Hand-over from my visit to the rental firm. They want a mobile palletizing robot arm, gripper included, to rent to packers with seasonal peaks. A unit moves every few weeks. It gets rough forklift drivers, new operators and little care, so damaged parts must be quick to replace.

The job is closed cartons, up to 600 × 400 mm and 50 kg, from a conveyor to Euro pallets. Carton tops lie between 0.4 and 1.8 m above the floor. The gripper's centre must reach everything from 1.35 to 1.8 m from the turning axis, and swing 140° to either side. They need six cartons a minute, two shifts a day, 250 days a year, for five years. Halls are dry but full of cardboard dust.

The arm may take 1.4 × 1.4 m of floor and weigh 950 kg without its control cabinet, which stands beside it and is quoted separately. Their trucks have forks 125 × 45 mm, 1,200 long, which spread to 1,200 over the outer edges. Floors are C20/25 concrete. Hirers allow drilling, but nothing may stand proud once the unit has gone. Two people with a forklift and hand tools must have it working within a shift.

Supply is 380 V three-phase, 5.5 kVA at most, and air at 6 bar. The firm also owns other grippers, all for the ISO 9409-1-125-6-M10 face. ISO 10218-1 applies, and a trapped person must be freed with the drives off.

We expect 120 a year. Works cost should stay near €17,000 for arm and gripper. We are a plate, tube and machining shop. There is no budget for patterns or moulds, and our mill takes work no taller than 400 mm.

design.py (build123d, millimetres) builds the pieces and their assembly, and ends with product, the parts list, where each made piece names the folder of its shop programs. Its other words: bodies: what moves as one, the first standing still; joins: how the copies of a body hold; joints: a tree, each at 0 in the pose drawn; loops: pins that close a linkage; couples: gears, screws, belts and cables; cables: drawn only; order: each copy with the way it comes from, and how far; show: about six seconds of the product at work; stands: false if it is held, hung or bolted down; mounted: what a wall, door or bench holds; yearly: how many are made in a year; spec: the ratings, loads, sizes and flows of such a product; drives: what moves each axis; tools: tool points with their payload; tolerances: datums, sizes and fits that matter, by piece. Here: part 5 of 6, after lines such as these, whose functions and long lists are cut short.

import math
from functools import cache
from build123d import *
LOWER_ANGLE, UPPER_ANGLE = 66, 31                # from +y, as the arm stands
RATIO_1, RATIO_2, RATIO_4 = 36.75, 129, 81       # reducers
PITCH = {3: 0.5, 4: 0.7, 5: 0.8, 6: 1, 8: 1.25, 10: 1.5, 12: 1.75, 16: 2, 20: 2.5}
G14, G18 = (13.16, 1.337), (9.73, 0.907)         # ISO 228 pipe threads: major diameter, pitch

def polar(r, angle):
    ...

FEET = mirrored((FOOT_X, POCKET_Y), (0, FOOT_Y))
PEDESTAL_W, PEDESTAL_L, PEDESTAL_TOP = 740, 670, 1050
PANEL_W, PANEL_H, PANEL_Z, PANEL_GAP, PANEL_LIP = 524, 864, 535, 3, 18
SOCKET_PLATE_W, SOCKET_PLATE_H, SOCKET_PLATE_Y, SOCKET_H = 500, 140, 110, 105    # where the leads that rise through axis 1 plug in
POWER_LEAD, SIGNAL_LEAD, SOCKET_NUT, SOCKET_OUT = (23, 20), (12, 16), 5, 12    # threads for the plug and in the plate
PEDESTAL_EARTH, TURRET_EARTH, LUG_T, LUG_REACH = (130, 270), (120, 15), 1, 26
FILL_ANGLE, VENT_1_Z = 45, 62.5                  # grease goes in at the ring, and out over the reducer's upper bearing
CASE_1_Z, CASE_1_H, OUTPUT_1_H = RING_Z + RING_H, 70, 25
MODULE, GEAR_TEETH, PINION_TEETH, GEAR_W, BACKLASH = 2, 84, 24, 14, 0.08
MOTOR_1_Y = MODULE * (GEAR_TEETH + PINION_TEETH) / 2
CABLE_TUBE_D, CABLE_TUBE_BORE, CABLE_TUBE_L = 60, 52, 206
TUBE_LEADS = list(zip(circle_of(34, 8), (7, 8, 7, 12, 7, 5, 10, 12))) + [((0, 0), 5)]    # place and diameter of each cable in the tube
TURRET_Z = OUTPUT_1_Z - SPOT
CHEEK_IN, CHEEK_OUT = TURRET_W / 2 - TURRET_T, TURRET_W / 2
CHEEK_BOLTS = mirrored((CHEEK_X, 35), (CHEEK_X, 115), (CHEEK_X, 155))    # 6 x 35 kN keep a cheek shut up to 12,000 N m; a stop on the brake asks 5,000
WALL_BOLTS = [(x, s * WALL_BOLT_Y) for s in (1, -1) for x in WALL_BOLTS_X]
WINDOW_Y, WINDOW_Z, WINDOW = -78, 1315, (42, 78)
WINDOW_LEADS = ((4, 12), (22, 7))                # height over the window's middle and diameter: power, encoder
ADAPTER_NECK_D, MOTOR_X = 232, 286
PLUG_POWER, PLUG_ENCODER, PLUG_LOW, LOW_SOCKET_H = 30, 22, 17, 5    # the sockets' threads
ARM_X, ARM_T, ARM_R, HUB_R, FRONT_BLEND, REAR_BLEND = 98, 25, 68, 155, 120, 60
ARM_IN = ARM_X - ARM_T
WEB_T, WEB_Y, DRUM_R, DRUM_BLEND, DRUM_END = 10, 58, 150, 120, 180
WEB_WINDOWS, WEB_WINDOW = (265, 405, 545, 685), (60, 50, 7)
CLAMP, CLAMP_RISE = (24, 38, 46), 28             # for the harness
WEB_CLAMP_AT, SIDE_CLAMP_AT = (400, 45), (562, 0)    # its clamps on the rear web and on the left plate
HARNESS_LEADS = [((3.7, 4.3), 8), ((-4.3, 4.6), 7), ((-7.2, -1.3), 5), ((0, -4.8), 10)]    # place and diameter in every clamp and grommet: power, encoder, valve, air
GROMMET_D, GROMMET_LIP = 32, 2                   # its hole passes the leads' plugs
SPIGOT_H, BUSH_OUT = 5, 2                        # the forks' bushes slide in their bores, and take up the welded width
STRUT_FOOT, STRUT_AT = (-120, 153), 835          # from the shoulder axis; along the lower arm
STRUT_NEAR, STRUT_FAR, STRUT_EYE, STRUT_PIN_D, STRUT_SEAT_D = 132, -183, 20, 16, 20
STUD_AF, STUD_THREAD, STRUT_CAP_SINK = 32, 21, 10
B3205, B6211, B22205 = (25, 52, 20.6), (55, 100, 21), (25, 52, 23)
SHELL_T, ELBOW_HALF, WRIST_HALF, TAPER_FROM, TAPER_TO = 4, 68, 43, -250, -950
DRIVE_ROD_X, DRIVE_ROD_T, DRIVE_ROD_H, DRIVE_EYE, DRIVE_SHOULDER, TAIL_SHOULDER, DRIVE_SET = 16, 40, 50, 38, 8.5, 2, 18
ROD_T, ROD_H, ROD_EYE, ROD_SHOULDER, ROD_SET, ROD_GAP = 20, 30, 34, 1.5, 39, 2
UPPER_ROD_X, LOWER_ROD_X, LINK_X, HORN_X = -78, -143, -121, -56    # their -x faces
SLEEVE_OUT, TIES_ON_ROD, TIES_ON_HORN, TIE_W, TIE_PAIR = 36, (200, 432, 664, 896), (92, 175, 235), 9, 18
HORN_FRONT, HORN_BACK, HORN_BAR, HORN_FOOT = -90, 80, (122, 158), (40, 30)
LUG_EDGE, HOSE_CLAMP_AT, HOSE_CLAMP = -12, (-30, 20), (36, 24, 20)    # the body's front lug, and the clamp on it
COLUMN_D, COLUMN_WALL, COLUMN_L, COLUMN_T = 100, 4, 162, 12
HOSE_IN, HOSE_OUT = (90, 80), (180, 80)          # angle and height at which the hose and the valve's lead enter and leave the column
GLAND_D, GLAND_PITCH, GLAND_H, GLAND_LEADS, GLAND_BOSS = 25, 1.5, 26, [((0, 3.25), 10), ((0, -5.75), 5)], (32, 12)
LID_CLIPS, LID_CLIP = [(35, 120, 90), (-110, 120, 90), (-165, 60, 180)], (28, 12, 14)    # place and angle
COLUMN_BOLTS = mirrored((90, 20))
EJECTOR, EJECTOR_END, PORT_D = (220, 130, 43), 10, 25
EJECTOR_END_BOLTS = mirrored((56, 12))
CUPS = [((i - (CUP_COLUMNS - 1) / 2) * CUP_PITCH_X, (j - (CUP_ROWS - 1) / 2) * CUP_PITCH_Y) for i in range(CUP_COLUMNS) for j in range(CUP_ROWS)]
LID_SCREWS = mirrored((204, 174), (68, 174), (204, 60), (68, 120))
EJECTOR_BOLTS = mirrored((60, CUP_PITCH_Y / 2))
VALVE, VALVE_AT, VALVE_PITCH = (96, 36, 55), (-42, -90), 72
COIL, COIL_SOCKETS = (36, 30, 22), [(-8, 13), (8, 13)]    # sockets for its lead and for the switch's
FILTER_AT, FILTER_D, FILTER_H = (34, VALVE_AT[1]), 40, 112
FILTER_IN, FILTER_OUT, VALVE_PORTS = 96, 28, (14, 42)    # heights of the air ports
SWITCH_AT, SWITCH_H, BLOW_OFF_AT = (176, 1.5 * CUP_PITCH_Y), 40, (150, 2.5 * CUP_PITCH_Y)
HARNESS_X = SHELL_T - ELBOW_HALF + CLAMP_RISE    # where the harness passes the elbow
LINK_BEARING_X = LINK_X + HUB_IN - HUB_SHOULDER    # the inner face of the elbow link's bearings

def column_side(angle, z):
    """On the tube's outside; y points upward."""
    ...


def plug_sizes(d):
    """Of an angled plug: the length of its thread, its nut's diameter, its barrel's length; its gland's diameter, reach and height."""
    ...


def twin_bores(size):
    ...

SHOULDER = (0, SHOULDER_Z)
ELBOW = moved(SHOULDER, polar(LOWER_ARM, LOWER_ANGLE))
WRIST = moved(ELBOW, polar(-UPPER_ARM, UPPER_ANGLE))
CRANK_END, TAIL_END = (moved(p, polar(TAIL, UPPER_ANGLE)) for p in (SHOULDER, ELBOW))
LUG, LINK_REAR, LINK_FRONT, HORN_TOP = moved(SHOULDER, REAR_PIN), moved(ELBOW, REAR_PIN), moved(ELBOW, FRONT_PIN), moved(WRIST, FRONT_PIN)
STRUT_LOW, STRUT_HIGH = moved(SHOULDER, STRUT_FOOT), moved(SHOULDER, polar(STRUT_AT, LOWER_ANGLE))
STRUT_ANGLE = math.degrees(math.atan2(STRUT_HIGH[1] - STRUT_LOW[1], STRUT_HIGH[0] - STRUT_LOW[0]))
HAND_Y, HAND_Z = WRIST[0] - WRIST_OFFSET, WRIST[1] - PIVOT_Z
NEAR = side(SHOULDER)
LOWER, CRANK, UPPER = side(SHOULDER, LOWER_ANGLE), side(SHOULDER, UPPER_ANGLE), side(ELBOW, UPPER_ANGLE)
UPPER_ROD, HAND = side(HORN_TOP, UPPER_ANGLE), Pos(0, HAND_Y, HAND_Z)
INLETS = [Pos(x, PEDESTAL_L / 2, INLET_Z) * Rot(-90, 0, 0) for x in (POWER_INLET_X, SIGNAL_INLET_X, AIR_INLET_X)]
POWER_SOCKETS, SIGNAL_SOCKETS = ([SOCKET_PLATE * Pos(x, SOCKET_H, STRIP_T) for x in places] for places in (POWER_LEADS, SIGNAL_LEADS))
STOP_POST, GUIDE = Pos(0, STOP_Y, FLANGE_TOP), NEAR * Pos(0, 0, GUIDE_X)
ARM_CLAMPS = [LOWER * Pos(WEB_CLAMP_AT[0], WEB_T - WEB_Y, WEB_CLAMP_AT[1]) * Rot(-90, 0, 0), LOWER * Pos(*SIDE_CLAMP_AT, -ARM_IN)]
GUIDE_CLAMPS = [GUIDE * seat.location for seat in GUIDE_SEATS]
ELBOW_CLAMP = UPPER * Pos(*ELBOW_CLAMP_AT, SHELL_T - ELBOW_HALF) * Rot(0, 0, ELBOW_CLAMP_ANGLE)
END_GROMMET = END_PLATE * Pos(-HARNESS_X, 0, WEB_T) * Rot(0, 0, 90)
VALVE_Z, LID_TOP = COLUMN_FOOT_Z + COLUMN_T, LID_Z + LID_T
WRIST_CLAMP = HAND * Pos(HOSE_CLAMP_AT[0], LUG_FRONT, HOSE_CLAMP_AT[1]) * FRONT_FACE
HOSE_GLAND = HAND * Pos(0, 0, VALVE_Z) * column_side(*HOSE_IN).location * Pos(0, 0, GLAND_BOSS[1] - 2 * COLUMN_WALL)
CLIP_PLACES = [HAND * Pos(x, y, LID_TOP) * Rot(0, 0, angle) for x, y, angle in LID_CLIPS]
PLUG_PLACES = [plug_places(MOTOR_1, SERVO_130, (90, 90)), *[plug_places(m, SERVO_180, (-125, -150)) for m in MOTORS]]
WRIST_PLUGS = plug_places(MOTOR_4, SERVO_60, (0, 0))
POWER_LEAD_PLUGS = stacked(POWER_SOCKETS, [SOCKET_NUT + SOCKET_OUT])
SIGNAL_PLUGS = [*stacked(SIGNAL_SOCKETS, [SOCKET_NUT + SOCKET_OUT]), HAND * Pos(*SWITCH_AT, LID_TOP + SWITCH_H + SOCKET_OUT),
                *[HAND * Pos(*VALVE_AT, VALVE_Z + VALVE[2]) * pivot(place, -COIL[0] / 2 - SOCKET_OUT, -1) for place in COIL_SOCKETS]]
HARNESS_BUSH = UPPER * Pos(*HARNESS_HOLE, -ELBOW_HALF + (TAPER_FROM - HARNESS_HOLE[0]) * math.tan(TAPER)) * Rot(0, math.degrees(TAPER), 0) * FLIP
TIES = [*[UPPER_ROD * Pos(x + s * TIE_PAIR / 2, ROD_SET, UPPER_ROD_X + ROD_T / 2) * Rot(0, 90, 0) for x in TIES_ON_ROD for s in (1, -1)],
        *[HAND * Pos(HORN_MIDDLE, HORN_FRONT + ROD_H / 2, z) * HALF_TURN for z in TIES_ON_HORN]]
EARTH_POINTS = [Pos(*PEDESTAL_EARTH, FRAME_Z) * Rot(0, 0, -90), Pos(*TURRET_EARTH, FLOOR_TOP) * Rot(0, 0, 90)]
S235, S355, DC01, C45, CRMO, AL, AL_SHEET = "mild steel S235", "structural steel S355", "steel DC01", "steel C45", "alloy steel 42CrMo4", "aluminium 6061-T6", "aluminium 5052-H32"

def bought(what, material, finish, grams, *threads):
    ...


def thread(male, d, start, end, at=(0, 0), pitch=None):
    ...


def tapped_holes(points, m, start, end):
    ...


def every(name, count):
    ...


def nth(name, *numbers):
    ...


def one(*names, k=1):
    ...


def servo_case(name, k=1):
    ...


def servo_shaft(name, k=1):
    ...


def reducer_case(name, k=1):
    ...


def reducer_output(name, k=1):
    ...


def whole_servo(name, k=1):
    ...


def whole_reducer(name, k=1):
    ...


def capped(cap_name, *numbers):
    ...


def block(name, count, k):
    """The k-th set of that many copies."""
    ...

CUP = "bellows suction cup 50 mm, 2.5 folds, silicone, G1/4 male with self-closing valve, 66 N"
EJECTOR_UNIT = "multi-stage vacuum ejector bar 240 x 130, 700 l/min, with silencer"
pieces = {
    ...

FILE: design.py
    "Power lead plug": bought("straight power plug M23, 6 poles, 630 V 30 A, keyed", "zinc", "nickel", 110, thread(False, POWER_LEAD[0], -8, 0, pitch=1)),
    "Signal plug": bought("straight plug M12, 8 poles, keyed", "PA6", "black plastic", 12, thread(False, SIGNAL_LEAD[0], -8, 0, pitch=1)),
    "Suction cup fitting": bought(CUP, "brass", "black paint", 23, thread(True, G14[0], 0, 9.5, pitch=G14[1])),
    "Suction cup": bought(CUP, "silicone rubber", "#d3151f rubber", 18),
    "Ejector body": bought(EJECTOR_UNIT, "aluminium 6063-T6", "anodised aluminium", 2200, *tapped_holes(EJECTOR_BOLTS, 8, 0, 16), *tapped_holes(COLUMN_BOLTS, 8, EJECTOR[2], EJECTOR[2] - 16),
                           *[{"male": False, "d": 5, "pitch": PITCH[5], "from": [s * EJECTOR[0] / 2, y, EJECTOR[2] / 2 + z], "to": [s * (EJECTOR[0] / 2 - 12), y, EJECTOR[2] / 2 + z]}
                             for s in (1, -1) for y, z in EJECTOR_END_BOLTS]),
    "Ejector end plate": bought(EJECTOR_UNIT, AL, "#c01820 paint", 140),
    "Solenoid valve": bought("solenoid valve 2 x 2/2 without exhaust, suction normally open, blow-off normally shut and vacuum tight, 24 V 3 W, M12 sockets for its lead and the switch", "aluminium A380", "white paint", 380,
                             *[{"male": True, "d": SIGNAL_LEAD[0], "pitch": 1, "from": [-COIL[0] / 2, y, VALVE[2] + z], "to": [-COIL[0] / 2 - SOCKET_OUT, y, VALVE[2] + z]} for y, z in COIL_SOCKETS]),
    "Air filter": bought("in-line air filter 40, M8 stud", AL, "anodised aluminium", 150, thread(True, 8, 0, -11)),
    "Vacuum switch": bought("vacuum switch G1/8, 24 V, M12 socket", "stainless steel 304", "steel", 90, thread(True, G18[0], 0, -8, pitch=G18[1]),
                            thread(True, SIGNAL_LEAD[0], SWITCH_H, SWITCH_H + SOCKET_OUT, pitch=1)),
    "Blow-off elbow": bought("push-in elbow G1/8 for 8 mm tube", "PBT-GF30", "black plastic", 20, thread(True, G18[0], 0, -8, pitch=G18[1])),
}
for stud in ("Short stud", "Long stud"):
    pieces[stud]["threads"] = [thread(True, 16, -4, -STUD_THREAD)]
for plate in ("Lower arm right", "Lower arm left"):
    pieces[plate]["threads"] = [thread(False, 16, 0, ARM_T, (STRUT_AT, 0))]


def shoulder_drive(k):
    return [*reducer_case("Shoulder", k), *one("Motor adapter", "Case O-ring", "Servo O-ring", "Servo eyebolt", k=k), *servo_case("Shoulder", k), *one("Power plug", "Encoder plug", k=k + 1),
            *block("Adapter screw", 12, k), *block("Shoulder servo screw", 4, k), *block("Grease plug", 2, k), f"Window grommet-{k}"]


def rod_pin_set(k):
    return [one("Horn pin", "Rod pin", "Lug pin", "Link pin")[k - 1], f"Rod bearing inner ring-{k}", *block("Thrust washer", 2, k), *capped("Bearing cap", k)]


def corner_posts(*numbers):
    return [f"Post-{k - 1}" if k > 1 else "Tapped post-1" for k in numbers]


ROD_TIES, HORN_TIES = every("Cable tie", 2 * len(TIES_ON_ROD)), every("Cable tie", len(TIES))[-len(TIES_ON_HORN):]
CHEEKS, CHEEK_SCREWS, WALL_SCREWS = one("Right cheek", "Left cheek"), every("Cheek screw, thread lock", len(CHEEK_BOLTS)), every("Wall screw, thread lock", len(WALL_BOLTS))
CHEEK_PINS, BAR_PINS = nth("Dowel", 5, 6, 7, 8), nth("Dowel", 9, 10)
bodies = {
    "pedestal": ["Base plate-1"],
    "waist rotor": servo_shaft("Waist") + one("Pinion", "Pinion screw, thread lock"),
    "waist gear": [*one("Waist reducer input", "Centre gear"), *every("Gear screw, thread lock", 6)],
    "turret": [*one("Turret floor", "Front wall", "Rear wall"), *CHEEKS, *CHEEK_SCREWS, *WALL_SCREWS, *CHEEK_PINS, *BAR_PINS, *every("Turret cleat", 4), *every("Cheek cleat screw", 8), *every("Wall cleat screw", 8),
               *every("Dog screw", 2), *every("Stop bar screw", 2), *reducer_output("Waist"), *one("Cable tube", "Tube grommet", "Stop dog", "Stop bar", "Harness guide"), *one("Earth lug", "Earth screw", k=2), *every("Turret screw", 12), "Dowel-3",
               *every("Crank buffer", 2), *every("Stop pad", 3), *every("Pad screw", 6), *nth("Harness clamp", 3, 4), *every("Guide screw", 2), *every("Guide clamp screw", 2),
               *shoulder_drive(1), *shoulder_drive(2), *every("Strut pin", 2), *capped("Small cap", 1, 2, 3, 4), *rod_pin_set(3)],
    "crank rotor": [*servo_shaft("Shoulder"), "Shoulder reducer input-1"],
    "arm rotor": [*servo_shaft("Shoulder", 2), "Shoulder reducer input-2"],
    "lower arm": [*one("Lower arm right", "Lower arm left", "Front web", "Rear web", "Web end plate", "End plate grommet", "Hub spacer", "Arm dowel", "Shoulder bearing outer ring", "Short stud", "Long stud", "Elbow shaft", "Elbow spacer",
                       "Elbow cap", "Elbow shaft screw, thread lock", "Elbow locknut"), *reducer_output("Shoulder", 2), *every("Arm screw, thread lock", 9), *every("Elbow bearing inner ring", 2), *every("Elbow bush", 2),
                  *every("Elbow cap screw", 4), *every("Link bearing inner ring", 2), *every("Harness clamp", 2), *one("Web clamp screw", "Harness clamp screw"), *capped("Small cap", 5, 6, 7)],
    "crank": [*one("Crank", "Crank journal", "Journal circlip", "Crank pin", "Crank pin sleeve", "Shoulder bearing inner ring", "Drive bearing inner ring", "Pin sleeve"), "Dowel-4", *reducer_output("Shoulder"),
              *every("Crank screw, thread lock", 9), *every("Crank pin screw, thread lock", 6), *capped("Pin cap", 3)],
    "drive rod": one("Drive rod", "Drive bearing outer ring", "Large circlip", "Tail bearing outer ring", "Tail circlip"),
    "upper arm": [*one("Upper arm right", "Upper arm left", "Upper arm top", "Upper arm bottom", "Elbow tube", "Wrist tube", "Arm plug", "Harness bush", "Tail pin", "Right tail boss", "Left tail boss"),
                  *one("Tail bearing inner ring", "Tail sleeve", "Tail bush", "Elbow clamp screw"), "Harness clamp-5", *capped("Pin cap", 4, 5),
                  *every("Elbow bearing outer ring", 2), *every("Elbow seal", 2), *every("Wrist bearing outer ring", 2), *every("Wrist seal", 2)],
    "elbow link": [*one("Elbow link", "Link hub"), *every("Link hub screw", 6), *every("Link bearing outer ring", 2), "Large circlip-2", *rod_pin_set(2), *rod_pin_set(4), *capped("Pin cap", 1, 2)],
    "lower rod": ["Lower levelling rod-1", *nth("Rod bearing outer ring", 2, 3)],
    "upper rod": ["Upper levelling rod-1", *nth("Rod bearing outer ring", 1, 4), *ROD_TIES],
    "wrist": [*one("Wrist body", "Wrist horn", "Wrist pin", "Wrist spacer", "Wrist O-ring", "Wrist seal ring", "Wrist bush", "Wrist power plug", "Wrist encoder plug"), *nth("Grease plug", 6, 8), *reducer_case("Wrist"),
              *one("Hose clamp", "Hose clamp screw"), *every("Horn dowel", 2), *every("Horn screw, thread lock", 2),
              *every("Wrist bearing inner ring", 2), *capped("Wrist cap", 1, 2), *every("Wrist case screw", 16), *servo_case("Wrist"), *every("Wrist servo screw", 4), *rod_pin_set(1), *HORN_TIES],
    "wrist rotor": [*servo_shaft("Wrist"), "Wrist reducer input-1"],
    "gripper": [*reducer_output("Wrist"), *nth("Signal plug", 5, 6, 7), *one("Tool flange", "Tool dowel", "Wrist dowel", "Column flange", "Column tube", "Column foot", "Ejector body", "Ejector gasket", "Gripper lid", "Gripper gasket", "Manifold", "Solenoid valve",
                     "Air filter", "Vacuum switch", "Blow-off elbow", "Gland boss", "Hose gland", "Column grommet"), *every("Lid clip", 3), *every("Lid clip screw", 3),
                *every("Tool flange screw, thread lock", 6), *every("Column screw", 6), *every("Column gusset", 4), *every("Column foot screw", 4),
                *every("Ejector end plate", 2), *every("End plate screw", 8), *every("Ejector screw", 4), *every("Lid screw", len(LID_SCREWS)), *every("Suction cup fitting", len(CUPS)), *every("Suction cup", len(CUPS)), *every("Valve screw", 2)],
    **{f"{name} strut tube": one("Strut tube", "Strut lower eye", k=k) for k, name in ((1, "right"), (2, "left"))},
    **{f"{name} strut rod": one("Strut rod", "Strut upper eye", k=k) for k, name in ((1, "right"), (2, "left"))},
}


def joined(how, copy, *others):
    return [[copy, other, how] for other in others]


# All welds are MAG on steel and MIG on aluminium; the skins are stitched. The lower arm's webs and end plate are bevelled and welded through from outside,
# in 5356 wire and in one run round the end; the toes are ground there and at the rear web's tails, and tried with dye.
joins = [
    *[j for k in range(1, 5) for j in (*joined("weld", f"Pocket foot-{k}", f"Fork pocket-{k}"), *joined("weld", f"Pocket gusset-{k}", f"Fork pocket-{k}", f"Pocket foot-{k}"))],
    *joined("weld", "Foot flange-1", *corner_posts(1, 2, 3, 4), *every("Panel strip", 2), "Socket plate-1"),
    *joined("weld", "Long rail-1", *corner_posts(1, 3)), *joined("weld", "Long rail-2", *corner_posts(2, 4)),
    *joined("weld", "Short rail-1", *corner_posts(1, 2)), *joined("weld", "Short rail-2", *corner_posts(3, 4)),
    *joined("weld", "Top plate-1", *every("Long rail", 2), *every("Short rail", 2)),
    *joined("weld", "Right skin-1", *corner_posts(1, 2), "Cover frame-1"), *joined("weld", "Left skin-1", *corner_posts(3, 4)),
    *joined("weld", "Front skin-1", *corner_posts(2, 4), *every("Panel strip", 2)), *joined("weld", "Rear skin-1", *corner_posts(1, 3)), *joined("weld", "Board bracket-1", "Cover frame-1"),
    *[j for web in one("Front web", "Rear web", "Web end plate") for j in joined("weld", web, *one("Lower arm right", "Lower arm left"))], *joined("weld", "Web end plate-1", *one("Front web", "Rear web")),
    *[j for hand in ("right", "left") for j in joined("weld", f"Upper arm {hand}-1", *one("Upper arm top", "Upper arm bottom", "Elbow tube", "Wrist tube", f"{hand.title()} tail boss"))],
    *joined("weld", "Upper arm bottom-1", *one("Elbow tube", "Wrist tube")),
    *joined("weld", "Column tube-1", *one("Column flange", "Column foot", "Gland boss"), *every("Column gusset", 4)), *joined("weld", "Column foot-1", *every("Column gusset", 4)),
    *joined("press", "Base flange-1", *every("Motor plate dowel", 2)), *joined("press", "Tool flange-1", *one("Tool dowel", "Wrist dowel")),
    *joined("press", "Stop bar-1", *BAR_PINS), *joined("press", "Wrist body-1", *every("Horn dowel", 2)),
    *joined("press", "Top plate-1", *nth("Dowel", 1, 2), "Top plug-1"), *joined("press", "Turret floor-1", "Dowel-3", *CHEEK_PINS), *joined("press", "Hub spacer-1", "Arm dowel-1"),
    *joined("press", "Stop post-1", "Stop post sleeve-1"), *joined("press", "Crank pin-1", "Crank pin sleeve-1"),
    *joined("press", "Right cheek-1", "Strut pin-1"), *joined("press", "Left cheek-1", "Strut pin-2", "Lug pin-1"), *joined("press", "Wrist horn-1", "Horn pin-1"),
    *joined("press", "Motor plate-1", "Tube seal-1"), *joined("press", "Cable tube-1", "Waist reducer output-1", "Tube grommet-1"),
    *joined("snap", "Right cheek-1", "Window grommet-1"), *joined("snap", "Left cheek-1", "Window grommet-2"),
    *joined("press", "Crank-1", "Crank journal-1", "Dowel-4"), *joined("press", "Crank journal-1", "Shoulder bearing inner ring-1"),
    *joined("press", "Elbow tube-1", *every("Elbow bearing outer ring", 2), *every("Elbow seal", 2)), *joined("press", "Wrist tube-1", *every("Wrist bearing outer ring", 2), *every("Wrist seal", 2)),
    *joined("press", "Drive rod-1", *one("Drive bearing outer ring", "Tail bearing outer ring")), *joined("press", "Link hub-1", *every("Link bearing outer ring", 2)),
    *joined("press", "Upper levelling rod-1", *nth("Rod bearing outer ring", 1, 4)), *joined("press", "Lower levelling rod-1", *nth("Rod bearing outer ring", 2, 3)),
    *joined("snap", "Drive rod-1", *one("Large circlip", "Tail circlip")), *joined("snap", "Link hub-1", "Large circlip-2"), *joined("snap", "Crank journal-1", "Journal circlip-1"),
    *joined("snap", "Web end plate-1", "End plate grommet-1"), *joined("snap", "Column tube-1", "Column grommet-1"),
    *joined("snap", "Access panel-1", *every("Panel handle", 2)), *joined("snap", "Right skin-1", *every("Skin plug", 2)),
    *joined("snap", "Upper arm right-1", "Arm plug-1"), *joined("snap", "Upper arm left-1", "Harness bush-1"),
    *joined("tie", "Upper levelling rod-1", *ROD_TIES), *joined("tie", "Wrist horn-1", *HORN_TIES),
]

X, Y, Z, MX, MY, MZ = [1, 0, 0], [0, 1, 0], [0, 0, 1], [-1, 0, 0], [0, -1, 0], [0, 0, -1]
ALONG_LOWER, ALONG_STRUT = [0, *polar(1, LOWER_ANGLE)], [0, *polar(1, STRUT_ANGLE)]


def hinge(name, parent, child, at, axis=X, **more):
    return {"name": name, "type": "hinge", "on": parent, "moves": child, "at": list(at), "axis": axis, **more}


ROD_MIDDLE, LOWER_ROD_MIDDLE, DRIVE_MIDDLE = UPPER_ROD_X + ROD_T / 2, LOWER_ROD_X + ROD_T / 2, DRIVE_ROD_X + DRIVE_ROD_T / 2
# The robot works inside a guard. Its controller keeps the gripper off pedestal and floor, and holds the angle between the two arms to 31..153 degrees,
# which is the elbow's range; the ranges of axes 2 and 3 are each given on their own, and can't both be used to the end at once
# Past each range a buffer is met: by 2 degrees the stop post (axis 1), the rear pad (axis 2) and the crank pin's sleeve (elbow); by 3 the crank's buffers (axis 3); by 4 the front pads (axis 2).
joints = [    # a positive angle leans the lower arm forward and lowers the upper arm
    hinge("axis 1", "pedestal", "turret", (0, 0, CASE_1_Z + CASE_1_H / 2), Z, range=[-160, 160]),
    hinge("axis 2", "turret", "lower arm", (-CHEEK_OUT, *SHOULDER), range=[-4, 127]),
    hinge("axis 3", "turret", "crank", (CHEEK_OUT, *SHOULDER), range=[-43, 54], after={"axis 2": 60}),
    hinge("elbow", "lower arm", "upper arm", (0, *ELBOW), range=[-118, 4]),
    hinge("wrist pivot", "upper arm", "wrist", (0, *WRIST), range=[-54, 43]),
    hinge("axis 4", "wrist", "gripper", (0, HAND_Y, HAND_Z - 30), Z, range=[-360, 360]),
    hinge("drive rod", "crank", "drive rod", (DRIVE_MIDDLE, *CRANK_END)),
    hinge("elbow link", "lower arm", "elbow link", (LINK_BEARING_X - B3205[2], *ELBOW)),
    hinge("lower rod", "turret", "lower rod", (LOWER_ROD_MIDDLE, *LUG)),
    hinge("upper rod", "elbow link", "upper rod", (ROD_MIDDLE, *LINK_FRONT)),
    hinge("waist gear", "pedestal", "waist gear", (0, 0, CASE_1_Z + 20), Z),
    hinge("waist rotor", "pedestal", "waist rotor", (0, MOTOR_1_Y, PEDESTAL_TOP - 100), Z),
    hinge("arm rotor", "turret", "arm rotor", (-MOTOR_X - 70, *SHOULDER)),
    hinge("crank rotor", "turret", "crank rotor", (MOTOR_X + 70, *SHOULDER)),
    hinge("wrist rotor", "wrist", "wrist rotor", (0, HAND_Y, HAND_Z + 50), Z),
    *[j for name, x in (("right", STRUT_NEAR), ("left", STRUT_FAR)) for j in (
        hinge(f"{name} strut", "turret", f"{name} strut tube", (x, *STRUT_LOW)),
        {"name": f"{name} strut stroke", "type": "slide", "on": f"{name} strut tube", "moves": f"{name} strut rod", "at": [x, *STRUT_HIGH], "axis": ALONG_STRUT, "range": [-127, 43]})],
]
loops = [
    {"between": ["drive rod", "upper arm"], "at": [DRIVE_MIDDLE, *TAIL_END], "axis": X},
    {"between": ["lower rod", "elbow link"], "at": [LOWER_ROD_MIDDLE, *LINK_REAR], "axis": X},
    {"between": ["upper rod", "wrist"], "at": [ROD_MIDDLE, *HORN_TOP], "axis": X},
    {"between": ["right strut rod", "lower arm"], "at": [STRUT_NEAR, *STRUT_HIGH], "axis": X},
    {"between": ["left strut rod", "lower arm"], "at": [STRUT_FAR, *STRUT_HIGH], "axis": X},
]
couples = [
    {"follows": "waist gear", "drive": "axis 1", "ratio": -RATIO_1, "between": one("Waist reducer input", "Waist reducer output"), "unit": True},
    {"follows": "waist rotor", "drive": "waist gear", "ratio": -GEAR_TEETH / PINION_TEETH, "between": one("Pinion", "Centre gear")},
    {"follows": "arm rotor", "drive": "axis 2", "ratio": RATIO_2, "between": one("Shoulder reducer input", "Shoulder reducer output", k=2), "unit": True},
    {"follows": "crank rotor", "drive": "axis 3", "ratio": RATIO_2, "between": one("Shoulder reducer input", "Shoulder reducer output"), "unit": True},
    {"follows": "wrist rotor", "drive": "axis 4", "ratio": RATIO_4, "between": one("Wrist reducer input", "Wrist reducer output"), "unit": True},
]
# The parallelogram gives the upper arm's moment to axis 3: at rest with 50 kg that holds 1,010 N m at most, and axis 2 holds 1,430 less the struts' pull, or 960.
drives = [    # the lesser of the reducer's rating and of motor torque x ratio x 0.8
    {"joint": "axis 1", "by": one("Waist servo stator", "Waist servo rotor"), "rated": 790, "peak": 2350, "speed": 100, "brake": True},
    {"joint": "axis 2", "by": one("Shoulder servo stator", "Shoulder servo rotor", k=2), "rated": 1568, "peak": 3920, "speed": 90, "brake": True},
    {"joint": "axis 3", "by": one("Shoulder servo stator", "Shoulder servo rotor"), "rated": 1568, "peak": 3920, "speed": 90, "brake": True},
    {"joint": "axis 4", "by": one("Wrist servo stator", "Wrist servo rotor"), "rated": 80, "peak": 240, "speed": 220, "brake": True},
]


# ---------------------------------------------------------------- order of assembly
def put(copies, way=None, travel=60):
    return {"put": copies if isinstance(copies, list) else [copies], **({"from": way, "travel": travel} if way else {})}


def led(copies, *moves):
    return {"put": copies if isinstance(copies, list) else [copies], "path": [list(move) for move in moves]}


def swung(step, pin_at, angle):
    """Goes on one pin, then swings to the place of the other."""
    return {**step, "turn": {"at": [0, *pin_at], "axis": X, "angle": angle}}


def group(name, *steps):
    return {"group": name, "steps": list(steps)}


def cap_on(name, k, way):
    return [put(f"{name}-{k}", way, 20), put(f"{name} screw, thread lock-{k}", way, 30)]


def rings(name, k):
    return one(f"{name} outer ring", f"{name} inner ring", k=k)


def taper_set(name, plate_side):
    """Both bearings, the spacer and the seals go into a tube of the upper arm."""
    return [put(rings(f"{name} bearing", 2), MX, 40), put(f"{name} spacer-1", X, plate_side), put(rings(f"{name} bearing", 1), X, 40), put(f"{name} seal-1", X, 25), put(f"{name} seal-2", MX, 25)]


def rod_group(name, rod, *eyes):
    return group(name, put(rod), *[put(rings("Rod bearing", k), X, 30) for k in eyes])


def shoulder_steps(k, way, screws_through):
    return [put(whole_reducer("Shoulder", k), way, 120), put(screws_through, way, 140), put(f"Case O-ring-{k}", way, 100),
            group(f"adapter {k}", put(f"Motor adapter-{k}"), put(f"Grease plug-{2 * k - 1}", Z, 15), put(f"Grease plug-{2 * k}", MZ, 15)),
            put(f"@adapter {k}", way, 130), put(block("Adapter screw", 12, k), way, 100), put(f"Servo O-ring-{k}", way, 10),
            put(whole_servo("Shoulder", k), way, 90), put(block("Shoulder servo screw", 4, k), way, 230),
            put(f"Servo eyebolt-{k}", MZ, 20), put(f"Power plug-{k + 1}", MZ, 20), put(f"Encoder plug-{k + 1}", MZ, 20), put(f"Window grommet-{k}", way, 40)]


order = [
    put("Base plate-1"),
    group("right skin", put("Right skin-1"), put("Cover frame-1", MX, 70), put("Board bracket-1", MX, 70)),
    group("pedestal", put("Foot flange-1"), put("Socket plate-1", Z, 30), put(corner_posts(1, 2, 3, 4), Z), put(every("Long rail", 2), Z, 80), put(every("Short rail", 2), Z, 80), put(every("Panel strip", 2), MY, 30), put("Top plate-1", Z, 30),
          put("@right skin", X, 90), put("Left skin-1", MX, 90), put("Front skin-1", MY, 30), put("Rear skin-1", Y, 30)),
    put("@pedestal", Z), put(every("Pedestal screw", 8), MZ, 45), put(every("Levelling foot", len(FEET)) + every("Foot sole", len(FEET)), MZ, 30), put(every("Anchor packer", 4), MZ, 30),
    put(every("Skin screw", 4), X, 15), put(nth("Dowel", 1, 2), Z, 30), put("Top plug-1", Z, 20),
    *[step for k in range(1, 5) for step in (group(f"pocket {k}", put(f"Pocket foot-{k}"), put(f"Fork pocket-{k}", Z, 30), put(f"Pocket gusset-{k}", Z, 120)), put(f"@pocket {k}", Z))],
    put(every("Pocket screw", 16), Z, 45),
    group("waist servo", put(whole_servo("Waist")), put("Pinion-1", Z, 45), put("Pinion screw, thread lock-1", MX, 15)),
    group("waist drive", put("Base flange-1"), put(every("Motor plate dowel", 2), MZ, 15), put("Ring O-ring-1", Z, 10), put("Reducer ring-1", Z, 15), put("Grease nipple-1", [*polar(1, FILL_ANGLE), 0], 15), put("Waist O-ring-1", Z, 10),
          put(whole_reducer("Waist"), Z, 80), put("Grease plug-7", MX, 15), put(every("Waist case screw", 8), MZ, 100), put("Centre gear-1", MZ, 30), put(every("Gear screw, thread lock", 6), MZ, 30),
          put("Motor plate-1", MZ, 25), put(every("Motor plate screw", 7), MZ, 45), put("Tube seal-1", MZ, 15), put("Cable tube-1", Z, 215), put("Tube grommet-1", MZ, 35),
          put("Grease plug-5", MZ, 15), put("Waist servo O-ring-1", MZ, 10), put("@waist servo", MZ), put(every("Waist servo screw", 4), MZ, 240),
          group("stop post", put("Stop post-1"), put("Stop post sleeve-1", Z, 120)), led("@stop post", (0, 0, SPIGOT_H + 1), (0, -120, 0)), put(every("Stop post screw", 4), Z, 45)),
    put("@waist drive", Z, 280), put(every("Flange screw", 8), Z, 55),
    led("Encoder plug-1", PLUG_PLACES[0][1].z_axis.direction * 15, (0, -PEDESTAL_L, 0)), led("Power plug-1", PLUG_PLACES[0][0].z_axis.direction * 15, (0, -150, 0), (0, 0, -150), (0, -PEDESTAL_L, 0)),
    group("right cheek", put("Right cheek-1"), group("stop bar", put("Stop bar-1"), put(BAR_PINS, X, 25)), put("@stop bar", MX, 25), put(every("Stop bar screw", 2), MX, 50)),
    group("left cheek", put("Left cheek-1"), put("Lug pin-1", MX)),
    group("turret", put("Turret floor-1"), put("Dowel-3", MZ, 25), put("Stop dog-1", MZ, 20), put(every("Dog screw", 2), Z, 55), put(CHEEK_PINS, Z, 25), put("@right cheek", Z, 30), put("@left cheek", Z, 30), put(CHEEK_SCREWS, MZ, 50),
          put("Front wall-1", MY, 40), put("Rear wall-1", Y, 40), put(WALL_SCREWS, MZ, 45), put(nth("Turret cleat", 1, 2), Y, 40), led(nth("Turret cleat", 3, 4), (0, -120, 0), (0, 0, 600)),
          put(nth("Cheek cleat screw", 1, 2, 5, 6), MX, 50), put(nth("Cheek cleat screw", 3, 4, 7, 8), X, 50), put(block("Wall cleat screw", 4, 1), Y, 50), led(block("Wall cleat screw", 4, 2), (0, -120, 0), (0, 0, 600)),
          put("Crank buffer-1", Z, 25), put("Crank buffer-2", MY, 25),
          put(nth("Stop pad", 1, 2), MY, 50), put(every("Pad screw", 4), Z), put("Stop pad-3", Y, 20), put(nth("Pad screw", 5, 6), Y),
          put("Strut pin-2", X, 60), *cap_on("Small cap", 2, X)),
    put("@turret", Z), put(every("Turret screw", 12), Z, 55), put("Earth lug-2", Z, 20), put("Earth screw-2", Z, 20),
    *[led(copy, (0, 0, 350), (0, -2 * PEDESTAL_L, 0)) for copy in one("Earth lug", "Earth screw")],
    group("crank", put("Crank-1"), put("Crank journal-1", MX, 40), put("Dowel-4", X, 25), put("Crank pin-1", MX, 20), put(every("Crank pin screw, thread lock", 6), X, 50), put("Crank pin sleeve-1", MX, 90),
          put(rings("Shoulder bearing", 1), MX, 35), put("Journal circlip-1", MX, 15)),
    group("lower arm", put("Lower arm left-1"), put(one("Front web", "Rear web"), X, 30), put("Web end plate-1", ALONG_LOWER, 30), put("Lower arm right-1", X, 30),
          put("End plate grommet-1", ALONG_LOWER, 25), put("Hub spacer-1", MX, 15), put("Arm dowel-1", MX, 55),
          put("@crank", X, 100), put("Short stud-1", X, 30), put("Long stud-1", MX, 30),
          led("Harness clamp-1", (-WEB_CLAMP_AT[1], 0, 0), (0, *polar(170, LOWER_ANGLE + 90))), put("Web clamp screw-1", [0, *polar(1, LOWER_ANGLE - 90)], 30),
          led("Harness clamp-2", (ARM_IN - CLAMP[2] / 2, 0, 0), (0, *polar(WEB_WINDOWS[2] - SIDE_CLAMP_AT[0], LOWER_ANGLE)), (0, *polar(150, LOWER_ANGLE - 90))), put("Harness clamp screw-1", MX, 45)),
    put("@lower arm", Z, 400),
    *shoulder_steps(2, MX, every("Arm screw, thread lock", 9)), *shoulder_steps(1, X, every("Crank screw, thread lock", 9)),
    group("upper arm", put("Upper arm left-1"), put(one("Elbow tube", "Wrist tube"), X, 20), put(one("Upper arm top", "Upper arm bottom"), X, 40), put("Upper arm right-1", X, 30),
          put("Right tail boss-1", X, 20), put("Left tail boss-1", MX, 20), put("Arm plug-1", X, 15), put("Harness bush-1", list(HARNESS_BUSH.z_axis.direction), 15),
          led("Harness clamp-5", (0, *polar(300, UPPER_ANGLE + 3)), (0, *polar(200, UPPER_ANGLE - 90))), put("Elbow clamp screw-1", MX, 20), *taper_set("Elbow", 125), *taper_set("Wrist", 80), put("Wrist seal ring-1", X, 25)),
    put("@upper arm", ALONG_LOWER, 350),
    put("Elbow bush-1", X, 50), put("Elbow bush-2", MX, 50),
    group("drive rod", put("Drive rod-1"), put(rings("Drive bearing", 1), X, 40), put("Large circlip-1", X, 20), put(rings("Tail bearing", 1), X, 45), put("Tail circlip-1", X, 20), put("Tail sleeve-1", X, 20)),
    led("@drive rod", (-45, 0, 0), (0, 500, 0)), led("Pin sleeve-1", (-20, 0, 0), (0, 300, 0)), *cap_on("Pin cap", 3, MX),
    put("Tail bush-1", MX, 100), put("Tail pin-1", X, 150), *cap_on("Pin cap", 4, X), *cap_on("Pin cap", 5, MX),
    group("harness guide", put("Harness guide-1"), *[step for k, clamp in enumerate(GUIDE_CLAMPS, 1) for step in (
        put(f"Harness clamp-{k + 2}", list(clamp.z_axis.direction), 15), put(f"Guide clamp screw-{k}", list(-clamp.z_axis.direction), 20))]),
    put("@harness guide", Y, 150), put(every("Guide screw", 2), Y, 30),
    # The two pins of each levelling rod point opposite ways. So the rod is pinned to one link on the bench, and goes with it onto the other's pin.
    rod_group("lower rod", "Lower levelling rod-1", 2, 3),
    group("elbow link", put("Elbow link-1"), put("Rod pin-1", MX, 30), *cap_on("Pin cap", 1, X), put("Thrust washer-3", MX, 30), put("@lower rod", MX, 30), put("Thrust washer-4", MX, 20), *cap_on("Bearing cap", 2, MX)),
    led("Thrust washer-5", (30, 0, 0), (0, 250, 0)), swung(led("@elbow link", (30, 0, 0), (0, 250, 0)), LUG, -35),
    put("Thrust washer-6", Y, 80), led("Bearing cap-3", (12, 0, 0), (0, 250, 0)), led("Bearing cap screw, thread lock-3", (30, 0, 0), (0, 250, 0)),
    put("Elbow shaft-1", X, 270), put("Elbow cap-1", X, 20), put(["Elbow shaft screw, thread lock-1", *every("Elbow cap screw", 4)], X, 35), put("Elbow locknut-1", MX, 70),
    group("link hub", put("Link hub-1"), put(rings("Link bearing", 1), MX, 55), put(rings("Link bearing", 2), MX, 35), put("Large circlip-2", MX, 15)),
    put("@link hub", MX), put(every("Link hub screw", 6), MX, 50), *cap_on("Small cap", 7, MX), put("Link pin-1", X, 30), *cap_on("Pin cap", 2, MX), put("Thrust washer-7", X, 30),
    group("horn", put("Wrist horn-1"), put("Horn pin-1", X)), rod_group("upper rod", "Upper levelling rod-1", 1, 4),
    group("wrist", put("Wrist body-1"), put(every("Horn dowel", 2), Z, 20), put("@horn", Z, 20), put(every("Horn screw, thread lock", 2), MZ, 80), put("Hose clamp-1", MY, 20), put("Hose clamp screw-1", MY, 40),
          put("Grease plug-6", Z, 15), put("Wrist O-ring-1", MZ, 10), put(whole_reducer("Wrist"), MZ, 25), put(every("Wrist case screw", 16), MZ, 80), put("Grease plug-8", MX, 15),
          put(whole_servo("Wrist"), Z, 70), put(every("Wrist servo screw", 4), Z, 120), put(one("Wrist power plug", "Wrist encoder plug"), MY, 20),
          group("tool flange", put("Tool flange-1"), put("Wrist dowel-1", Z, 15), put("Tool dowel-1", MZ, 20)), put("@tool flange", MZ, 15), put(every("Tool flange screw, thread lock", 6), MZ, 40),
          put("Thrust washer-1", MX, 30), put("@upper rod", MX, 30), put("Thrust washer-2", MX, 20), *cap_on("Bearing cap", 1, MX)),
    swung(put("@wrist", X), LINK_FRONT, -15), put("Thrust washer-8", X, 20), *cap_on("Bearing cap", 4, X),
    put("Wrist bush-1", MX, 35), put("Wrist pin-1", X, 135), *cap_on("Wrist cap", 1, X), *cap_on("Wrist cap", 2, MX),
    swung(put(one("Strut tube", "Strut rod", "Strut lower eye", "Strut upper eye"), X, 80), STRUT_HIGH, -15), put("Strut pin-1", X), *cap_on("Small cap", 1, X), *cap_on("Small cap", 3, MX), *cap_on("Small cap", 5, X),
    put(one("Strut tube", "Strut rod", "Strut lower eye", "Strut upper eye", k=2), MX, 30), *cap_on("Small cap", 4, MX), *cap_on("Small cap", 6, MX),
    group("column", put("Column foot-1"), put("Column tube-1", Z, 20), put("Gland boss-1", Y, 20), put(every("Column gusset", 4), Z, 170), put("Column flange-1", Z, 20), put("Column grommet-1", MX, 15), put("Hose gland-1", Y, 20),
          put("Solenoid valve-1", Z, 20), put(every("Valve screw", 2), Z, 70), put(nth("Signal plug", 6, 7), MX, 40)),
    put("@column", MZ, 20), put(every("Column screw", 6), MZ, 210),
    group("cup plate", put("Gripper lid-1"), put("Ejector gasket-1", Z, 15), put("Ejector body-1", Z, 20), put(every("Ejector screw", 4), MZ, 35),
          *[step for k, way in ((1, X), (2, MX)) for step in (put(f"Ejector end plate-{k}", way, 120), put(block("End plate screw", 4, k), way, 130))],
          put("Gripper gasket-1", MZ, 15), put("Manifold-1", MZ, 20),
          put(every("Lid screw", len(LID_SCREWS)), Z, 35), put(every("Suction cup fitting", len(CUPS)) + every("Suction cup", len(CUPS)), MZ, 15), put(one("Vacuum switch", "Blow-off elbow"), Z, 15), put("Signal plug-5", Z, 15),
          put(every("Lid clip", 3), Z, 15), put(every("Lid clip screw", 3), Z, 30)),
    put("@cup plate", MZ, 20), *[led(f"Column foot screw-{k + 1}", (0, 0, 35), (2 * x, 0, 0)) for k, (x, _) in enumerate(COLUMN_BOLTS)], led("Air filter-1", (0, 0, 15), (0, -150, 0)),
    {"put": every("Cable tie", len(TIES)), "in_place": "tied"},
    put(one("Power connector", "Signal connector", "Air bulkhead"), Y, 40), put(one("Power connector nut", "Signal connector nut", "Air bulkhead nut"), MY, 40),
    put([*every("Brake release button", 4), "Release key switch-1"], Y, 40), put(every("Button nut", 5), MY, 40),
    put(every("Power lead socket", 3) + every("Signal lead socket", 4), MY, 500), put(every("Power lead plug", 3) + every("Signal plug", 4), MY, 500),
    put(every("Board standoff", 4), X), put("Brake board-1", X), put(every("Board screw", 4), X), put("Service cover-1", X, 15), put(every("Cover screw", 4), X, 20), put(every("Skin plug", 2), X, 15),
    *[led(copies, (0, 0, 100), (0, -PEDESTAL_L, 0)) for copies in ("Release battery-1", every("Battery screw", 2))],
    group("panel", put("Access panel-1"), put(every("Panel handle", 2), MY, 30)), swung(put("@panel", MY, 120), (-PEDESTAL_L / 2, PANEL_Z + PANEL_H / 2), -14), put(every("Panel screw", 4), MY, 20),
    # At each station the robot is set down over four anchors in the floor, levelled, and screwed to them through its packers.
    put(every("Anchor washer", 4), Z, 20), put(every("Floor anchor", 4), Z, 75),
]


# ---------------------------------------------------------------- cables
# The control cabinet (380 V three-phase, 5.5 kVA, air at 6 bar) holds the four drives, the 24 V supply and the safety relay. On a stop button the drives
# brake the axes; then the relay opens the brakes' feed while the board's switches open their returns, and last it takes the torque off (stop category 1).
# Everything enters by the connectors in the pedestal's back. The seven leads that rise through axis 1 have plugs at both ends, and the lower ones pass its tube.
#   drive 1, 400 V, 6 A (18 A peak)     power connector -> waist servo, 4 x 2.5 + brake pair, 12 mm
#   drives 2, 3, 400 V, 9 A (24 A peak) power connector -> socket plate -> axis 1 tube -> cheek windows -> shoulder servos, 4 x 2.5 + brake pair, 12 mm
#   drive 4, 230 V, 2.8 A (8.4 A peak)  power connector -> socket plate -> harness -> wrist servo, 4 x 0.75 + brake pair, 8 mm
#   encoders, 5 V, 0.2 A each           signal connector -> socket plate (axes 2 to 4) -> each servo, 3 twisted pairs (supply, data, backup cell), 7 mm
#   brakes, 24 V, 2.9 A in all          safety relay -> power connector -> brake board (fuse; a switch and a 24 V clamp an axis) -> back to the brake pairs
#   brake release, 24 V, 1 A            power connector -> brake board (own fuse) -> key switch -> brakes' feed and four buttons in the pedestal's back, 3 mm
#   release battery, 24 V               brake board (charger) -> battery, 5 mm; it feeds the brake release when the cabinet is dead
#   backup cell, 3.6 V                  brake board -> signal connector; this cable also has the cabinet's four brake outputs, and four lines by which it sees a shorted switch or wire
#   valve and vacuum switch, 24 V, 0.3 A  signal connector -> socket plate -> harness -> valve, 5 mm -> vacuum switch, 4 mm
#   air, 10 mm tube                     air bulkhead -> harness -> filter -> valve -> ejector; valve -> blow-off elbow; suction stays on without power
#   earth, 6 mm2                        power connector -> a screw in the pedestal and one in the turret, on bare metal; each servo by its fourth core
def cable(d, finish, *points):
    """Through points (body, place) or (body, place, direction); a missing direction follows the neighbours."""
    places, through = [Vector(p[1]) for p in points], []
    for k, point in enumerate(points):
        here = places[k]
        way = Vector(point[2]) if len(point) > 2 else sum([(b - a).normalized() for a, b in ((places[max(k - 1, 0)], here), (here, places[min(k + 1, len(places) - 1)])) if a != b], Vector())
        through.append([point[0], [round(v, 1) for v in here], [round(v, 3) for v in way.normalized()]])
    return {"d": d, "finish": finish, "through": through}


def at(frame, *point):
    return (frame * Pos(*point)).position

def gland(body, place, d):
    """Where a cable enters an angled plug."""
    *_, reach, height = plug_sizes(d)
    return body, at(place, reach, 0, height), -place.x_axis.direction


def plug_end(body, place, d=SIGNAL_LEAD[0], way=1):
    """Where a cable leaves a straight plug, or enters it."""
    return body, at(place, 0, 0, 2.5 * d), place.z_axis.direction * way


def from_inlet(k, x, z):
    return "pedestal", at(INLETS[k], x, -z, -30), MY


def earth_end(body, k):
    return body, at(EARTH_POINTS[k], LUG_REACH, 0, 3.6), -EARTH_POINTS[k].x_axis.direction


def riser(start, place):
    """From a connector or plug up through the tube in axis 1, at its place in the grommet."""
    (x, y), first = TUBE_LEADS[place][0], start[1]
    bend = (0.6 * first.X + x, 130 + y, first.Z + 90) if first.Y > SOCKET_PLATE_Y else (0.9 * first.X + x, y - 40, first.Z + 80)
    return [start, ("pedestal", bend), ("pedestal", (x, y, 600), Z), ("turret", (x, y, TURRET_Z - CABLE_TUBE_L), Z), ("turret", (x, y, TURRET_Z + 15), Z)]


def power_lead(k):
    return plug_end("pedestal", POWER_LEAD_PLUGS[k], POWER_LEAD[0])


def signal_lead(k):
    return plug_end("pedestal", SIGNAL_PLUGS[k])


def gripped(body, place, *stations):
    """Points of the harness in a grommet: it runs along z, and its leads are laid out from x."""
    return [(body, at(place, 0, 0, z), place.z_axis.direction, place.x_axis.direction) for z in stations]


def through_clamp(body, clamp):
    return gripped(body, clamp * Pos(0, 0, CLAMP_RISE) * Plane.YZ.location, -CLAMP[0] / 2 - 4, CLAMP[0] / 2 + 4)


def through_grommet(body, place, sheet):
    return gripped(body, place, -sheet - 2 * GROMMET_LIP, 7 * GROMMET_LIP)


def through_twin(body, place, size, k, way=1):
    """The k-th lead of a twin clamp, along its y."""
    x, z = twin_bores(size)[k]
    return [(body, at(place, x, s * way * (size[1] / 2 + 2), z), place.y_axis.direction * way) for s in (-1, 1)]


def shoulder_cable(k, power):
    s, (rise, d) = (1, -1)[k - 1], WINDOW_LEADS[not power]
    start = power_lead(k - 1) if power else signal_lead(k - 1)
    route = riser(start, {(1, True): 7, (2, True): 3, (1, False): 0, (2, False): 4}[k, power])
    route += [("turret", (s * 55, s * (rise - 46), WINDOW_Z - 25 + rise)), *[("turret", (s * x, s * WINDOW_Y, WINDOW_Z + rise), [s, 0, 0]) for x in (CHEEK_IN - 8, CHEEK_OUT + 8)],
              ("turret", (s * 255, s * (WINDOW_Y + 4), WINDOW_Z + 6 + rise))]
    route += [] if power else [("turret", (s * 345, s * (WINDOW_Y + 10), WINDOW_Z + 35)), ("turret", (s * 385, s * (WINDOW_Y + 25), WINDOW_Z + 70))]
    return cable(d, "black rubber", *route, gland("turret", PLUG_PLACES[k][not power], PLUG_POWER if power else PLUG_ENCODER))


SLEEVE_Y, SLEEVE_X = ROD_SET + (ROD_H + SLEEVE_OUT) / 2, HORN_X + ROD_T / 2
HORN_SLEEVE_Y = HORN_FRONT - SLEEVE_OUT / 2
# The harness is gripped on each side of a joint, and its free length there runs in a braided sleeve, which may flex on R74 (3.5 diameters).
# From the guide a loop of 600 crosses the hub from left to right. It gives the slack for axis 2, and bends on R80 with the arm leaning back.
HUB_LOOP = [through_clamp("turret", GUIDE_CLAMPS[1])[1], *[("turret", at(NEAR, *point)) for point in ((131, 42, -40), (77, 11, -21))],
            *[("lower arm", at(LOWER, *point)) for point in ((29, -11, 13), (66, 33, 45), (128, 46, 59), (193, 35, 60), (287, 0, 52))], through_clamp("lower arm", ARM_CLAMPS[0])[0]]
# A loop of 610 passes behind the elbow tube on R78 with the arm folded, and lies across the tail when it opens.
ELBOW_LOOP = [through_grommet("lower arm", END_GROMMET, WEB_T)[1], *[("lower arm", at(LOWER, x, y, HARNESS_X)) for x, y in ((878, -2), (937, -38))],
              *[("upper arm", at(UPPER, x, y, HARNESS_X)) for x, y in ((33, -47), (68, 12), (49, 76), (-6, 113), (-74, 116), (-139, 98))], through_clamp("upper arm", ELBOW_CLAMP)[0]]
INNER_RUN = [("turret", (5, 75, 1340)), ("turret", (0, 160, 1385)), ("turret", (-22, 207, 1445)), *through_clamp("turret", GUIDE_CLAMPS[0]),
             *[("turret", at(GUIDE, x, y, 0)) for x, y in ((238, 40), (262, 102), (232, 141))], through_clamp("turret", GUIDE_CLAMPS[1])[0], *HUB_LOOP,
             through_clamp("lower arm", ARM_CLAMPS[0])[1], *through_clamp("lower arm", ARM_CLAMPS[1]), through_grommet("lower arm", END_GROMMET, WEB_T)[0], *ELBOW_LOOP,
             through_clamp("upper arm", ELBOW_CLAMP)[1], *[("upper arm", at(UPPER, *point)) for point in ((-300, 12, -38), (-395, 12, -35), (-425, 55, 10), (-380, 95, 40), (-320, 95, 25))],
             through_grommet("upper arm", HARNESS_BUSH, SHELL_T)[0]]
# From the bush to the first tie the sleeve is 750 long; the two are 465 apart with the crank on its buffer, and it then bends at R50.
SLEEVE_RUN = [through_grommet("upper arm", HARNESS_BUSH, SHELL_T)[1], ("upper arm", (-155, 135, 2400)), ("upper arm", (-250, 180, 2520)), ("upper rod", (-280, 190, 2645)),
              ("upper rod", (-215, 170, 2740)), ("upper rod", (-115, 90, 2778)),
              *[("upper rod", at(UPPER_ROD, x, SLEEVE_Y, ROD_MIDDLE), -UPPER_ROD.x_axis.direction) for x in TIES_ON_ROD[::-1]],
              ("upper rod", (ROD_MIDDLE, -690, 2343)), ("upper rod", (-58, -770, 2345)), ("wrist", (SLEEVE_X, -840, 2335)), ("wrist", (SLEEVE_X, -866, 2275)), ("wrist", (SLEEVE_X, -838, 2200)),
              *[("wrist", at(HAND, SLEEVE_X, HORN_SLEEVE_Y, z), MZ, Vector(polar(1, -45))) for z in TIES_ON_HORN[::-1]]]


def turned(vector, about, angle):
    return vector.rotate(Axis((0, 0, 0), about), angle)


def harness(start, k, *tail):
    """One of the four leads that run together to the wrist. It has its own bore in each grip, and between two grips the bundle twists evenly."""
    run, first, firsts, last = INNER_RUN + SLEEVE_RUN, Vector(X), [], 0
    ways = [Vector(way) for *_, way in cable(0, "", *run)["through"]]
    for n, (point, way) in enumerate(zip(run, ways)):
        firsts.append((first - way * first.dot(way)).normalized())
        if len(point) > 3:
            twist = math.degrees(math.atan2(firsts[n].cross(point[3]).dot(way), firsts[n].dot(point[3])))
            firsts[last:] = [turned(firsts[j], ways[j], twist * (j - last) / (n - last)) for j in range(last, n + 1)]
            last = n
        first = firsts[n]
    x, y = HARNESS_LEADS[k][0]
    return [*riser(start, (1, 2, 5, 6)[k]), *[(point[0], Vector(point[1]) + first * x + way.cross(first) * y, way) for point, way, first in zip(run, ways, firsts)], *tail]


def gripper_point(*point):
    return "gripper", at(HAND, *point)


def hanging(k):
    """The hose (0) or the valve's lead (1) from the wrist's clamp, through the column's gland and out by its grommet. Between clamp and gland 900 hang free over all
    that is fixed on the lid: at +360 degrees of axis 4 they lie one and a half turns round the column, above filter and valve, and at -360 half a turn the other way."""
    place, beside = GLAND_LEADS[k][0], 9 * k
    loop = [(30, -88, -100), (135, -75, -185), (180, 0, -255), (140, 105, -283), (80, 205, -285), (0, 240, -260), (-25, 180, -200)]
    inside = HAND * Pos(0, 0, VALVE_Z) * column_side(*HOSE_OUT).location
    return [*through_twin("wrist", WRIST_CLAMP, HOSE_CLAMP, k, -1), *[("gripper" if n else "wrist", at(HAND, x - beside, y, z - 0.6 * beside)) for n, (x, y, z) in enumerate(loop)],
            *[("gripper", at(HOSE_GLAND, *place, z), -HOSE_GLAND.z_axis.direction) for z in (GLAND_H + 2, -COLUMN_WALL)], ("gripper", at(inside, *place, 0), inside.z_axis.direction)]


def on_lid(k, way=1):
    """The blow-off tube (0) or the switch's lead (1) in the lid's clips."""
    return [point for place in CLIP_PLACES[::way] for point in through_twin("gripper", place, LID_CLIP, k, way)]


VALVE_X = VALVE_AT[0] - VALVE[0] / 2 - 12
PLUG_X = [gland("", place, d)[1].X for place, d in zip(PLUG_PLACES[0], (PLUG_POWER, PLUG_ENCODER))]
cables = [
    cable(12, "black rubber", from_inlet(0, 0, -12), ("pedestal", (90, 170, 380)), ("pedestal", (PLUG_X[0], MOTOR_1_Y, 700), Z), gland("pedestal", PLUG_PLACES[0][0], PLUG_POWER)),
    cable(7, "black rubber", from_inlet(1, 0, 0), ("pedestal", (-20, 190, 400)), ("pedestal", (PLUG_X[1], MOTOR_1_Y, 680), Z), gland("pedestal", PLUG_PLACES[0][1], PLUG_ENCODER)),
    *[shoulder_cable(k, power) for k in (1, 2) for power in (True, False)],
    *[cable(d, "black rubber", from_inlet(*start), ("pedestal", at(place, 0, 0, -SOCKET_OUT), MY)) for d, start, place in zip(
        (12, 12, 8, 7, 7, 7, 5), ((0, 12, 8), (0, -12, 8), (0, -13, -7), (1, 9, 8), (1, -9, 8), (1, 10, -6), (1, -10, -6)), POWER_SOCKETS + SIGNAL_SOCKETS)],
    cable(8, "black rubber", *harness(power_lead(2), 0, *[("wrist", at(HAND, *point)) for point in ((-25, -119, 60), (20, -112, 52), (52, -85, 58), (45, -53, 63))], gland("wrist", WRIST_PLUGS[0], PLUG_LOW))),
    cable(7, "black rubber", *harness(signal_lead(2), 1, *[("wrist", at(HAND, *point)) for point in ((-32, -128, 58), (20, -124, 62), (54, -88, 80), (46, -53, 90))], gland("wrist", WRIST_PLUGS[1], PLUG_LOW))),
    cable(5, "black rubber", *harness(signal_lead(3), 2, *hanging(1), gripper_point(-115, -20, -189), gripper_point(-140, -72, -191), plug_end("gripper", SIGNAL_PLUGS[5], way=-1))),
    cable(10, "black rubber", *harness(from_inlet(2, 0, 0), 3, *hanging(0), gripper_point(-90, -15, -175), gripper_point(-103, -48, -170), gripper_point(-85, -80, -166),
                                       (*gripper_point(FILTER_AT[0] - FILTER_D / 2 - 8, FILTER_AT[1], VALVE_Z + FILTER_IN), X))),
    cable(10, "clear", *[(*gripper_point(x, FILTER_AT[1], VALVE_Z + FILTER_OUT), MX) for x in (FILTER_AT[0] - FILTER_D / 2 + 12, VALVE_AT[0] + VALVE[0] / 2 - 8)]),
    cable(SLEEVE_OUT - 2, "grey fabric", *SLEEVE_RUN),
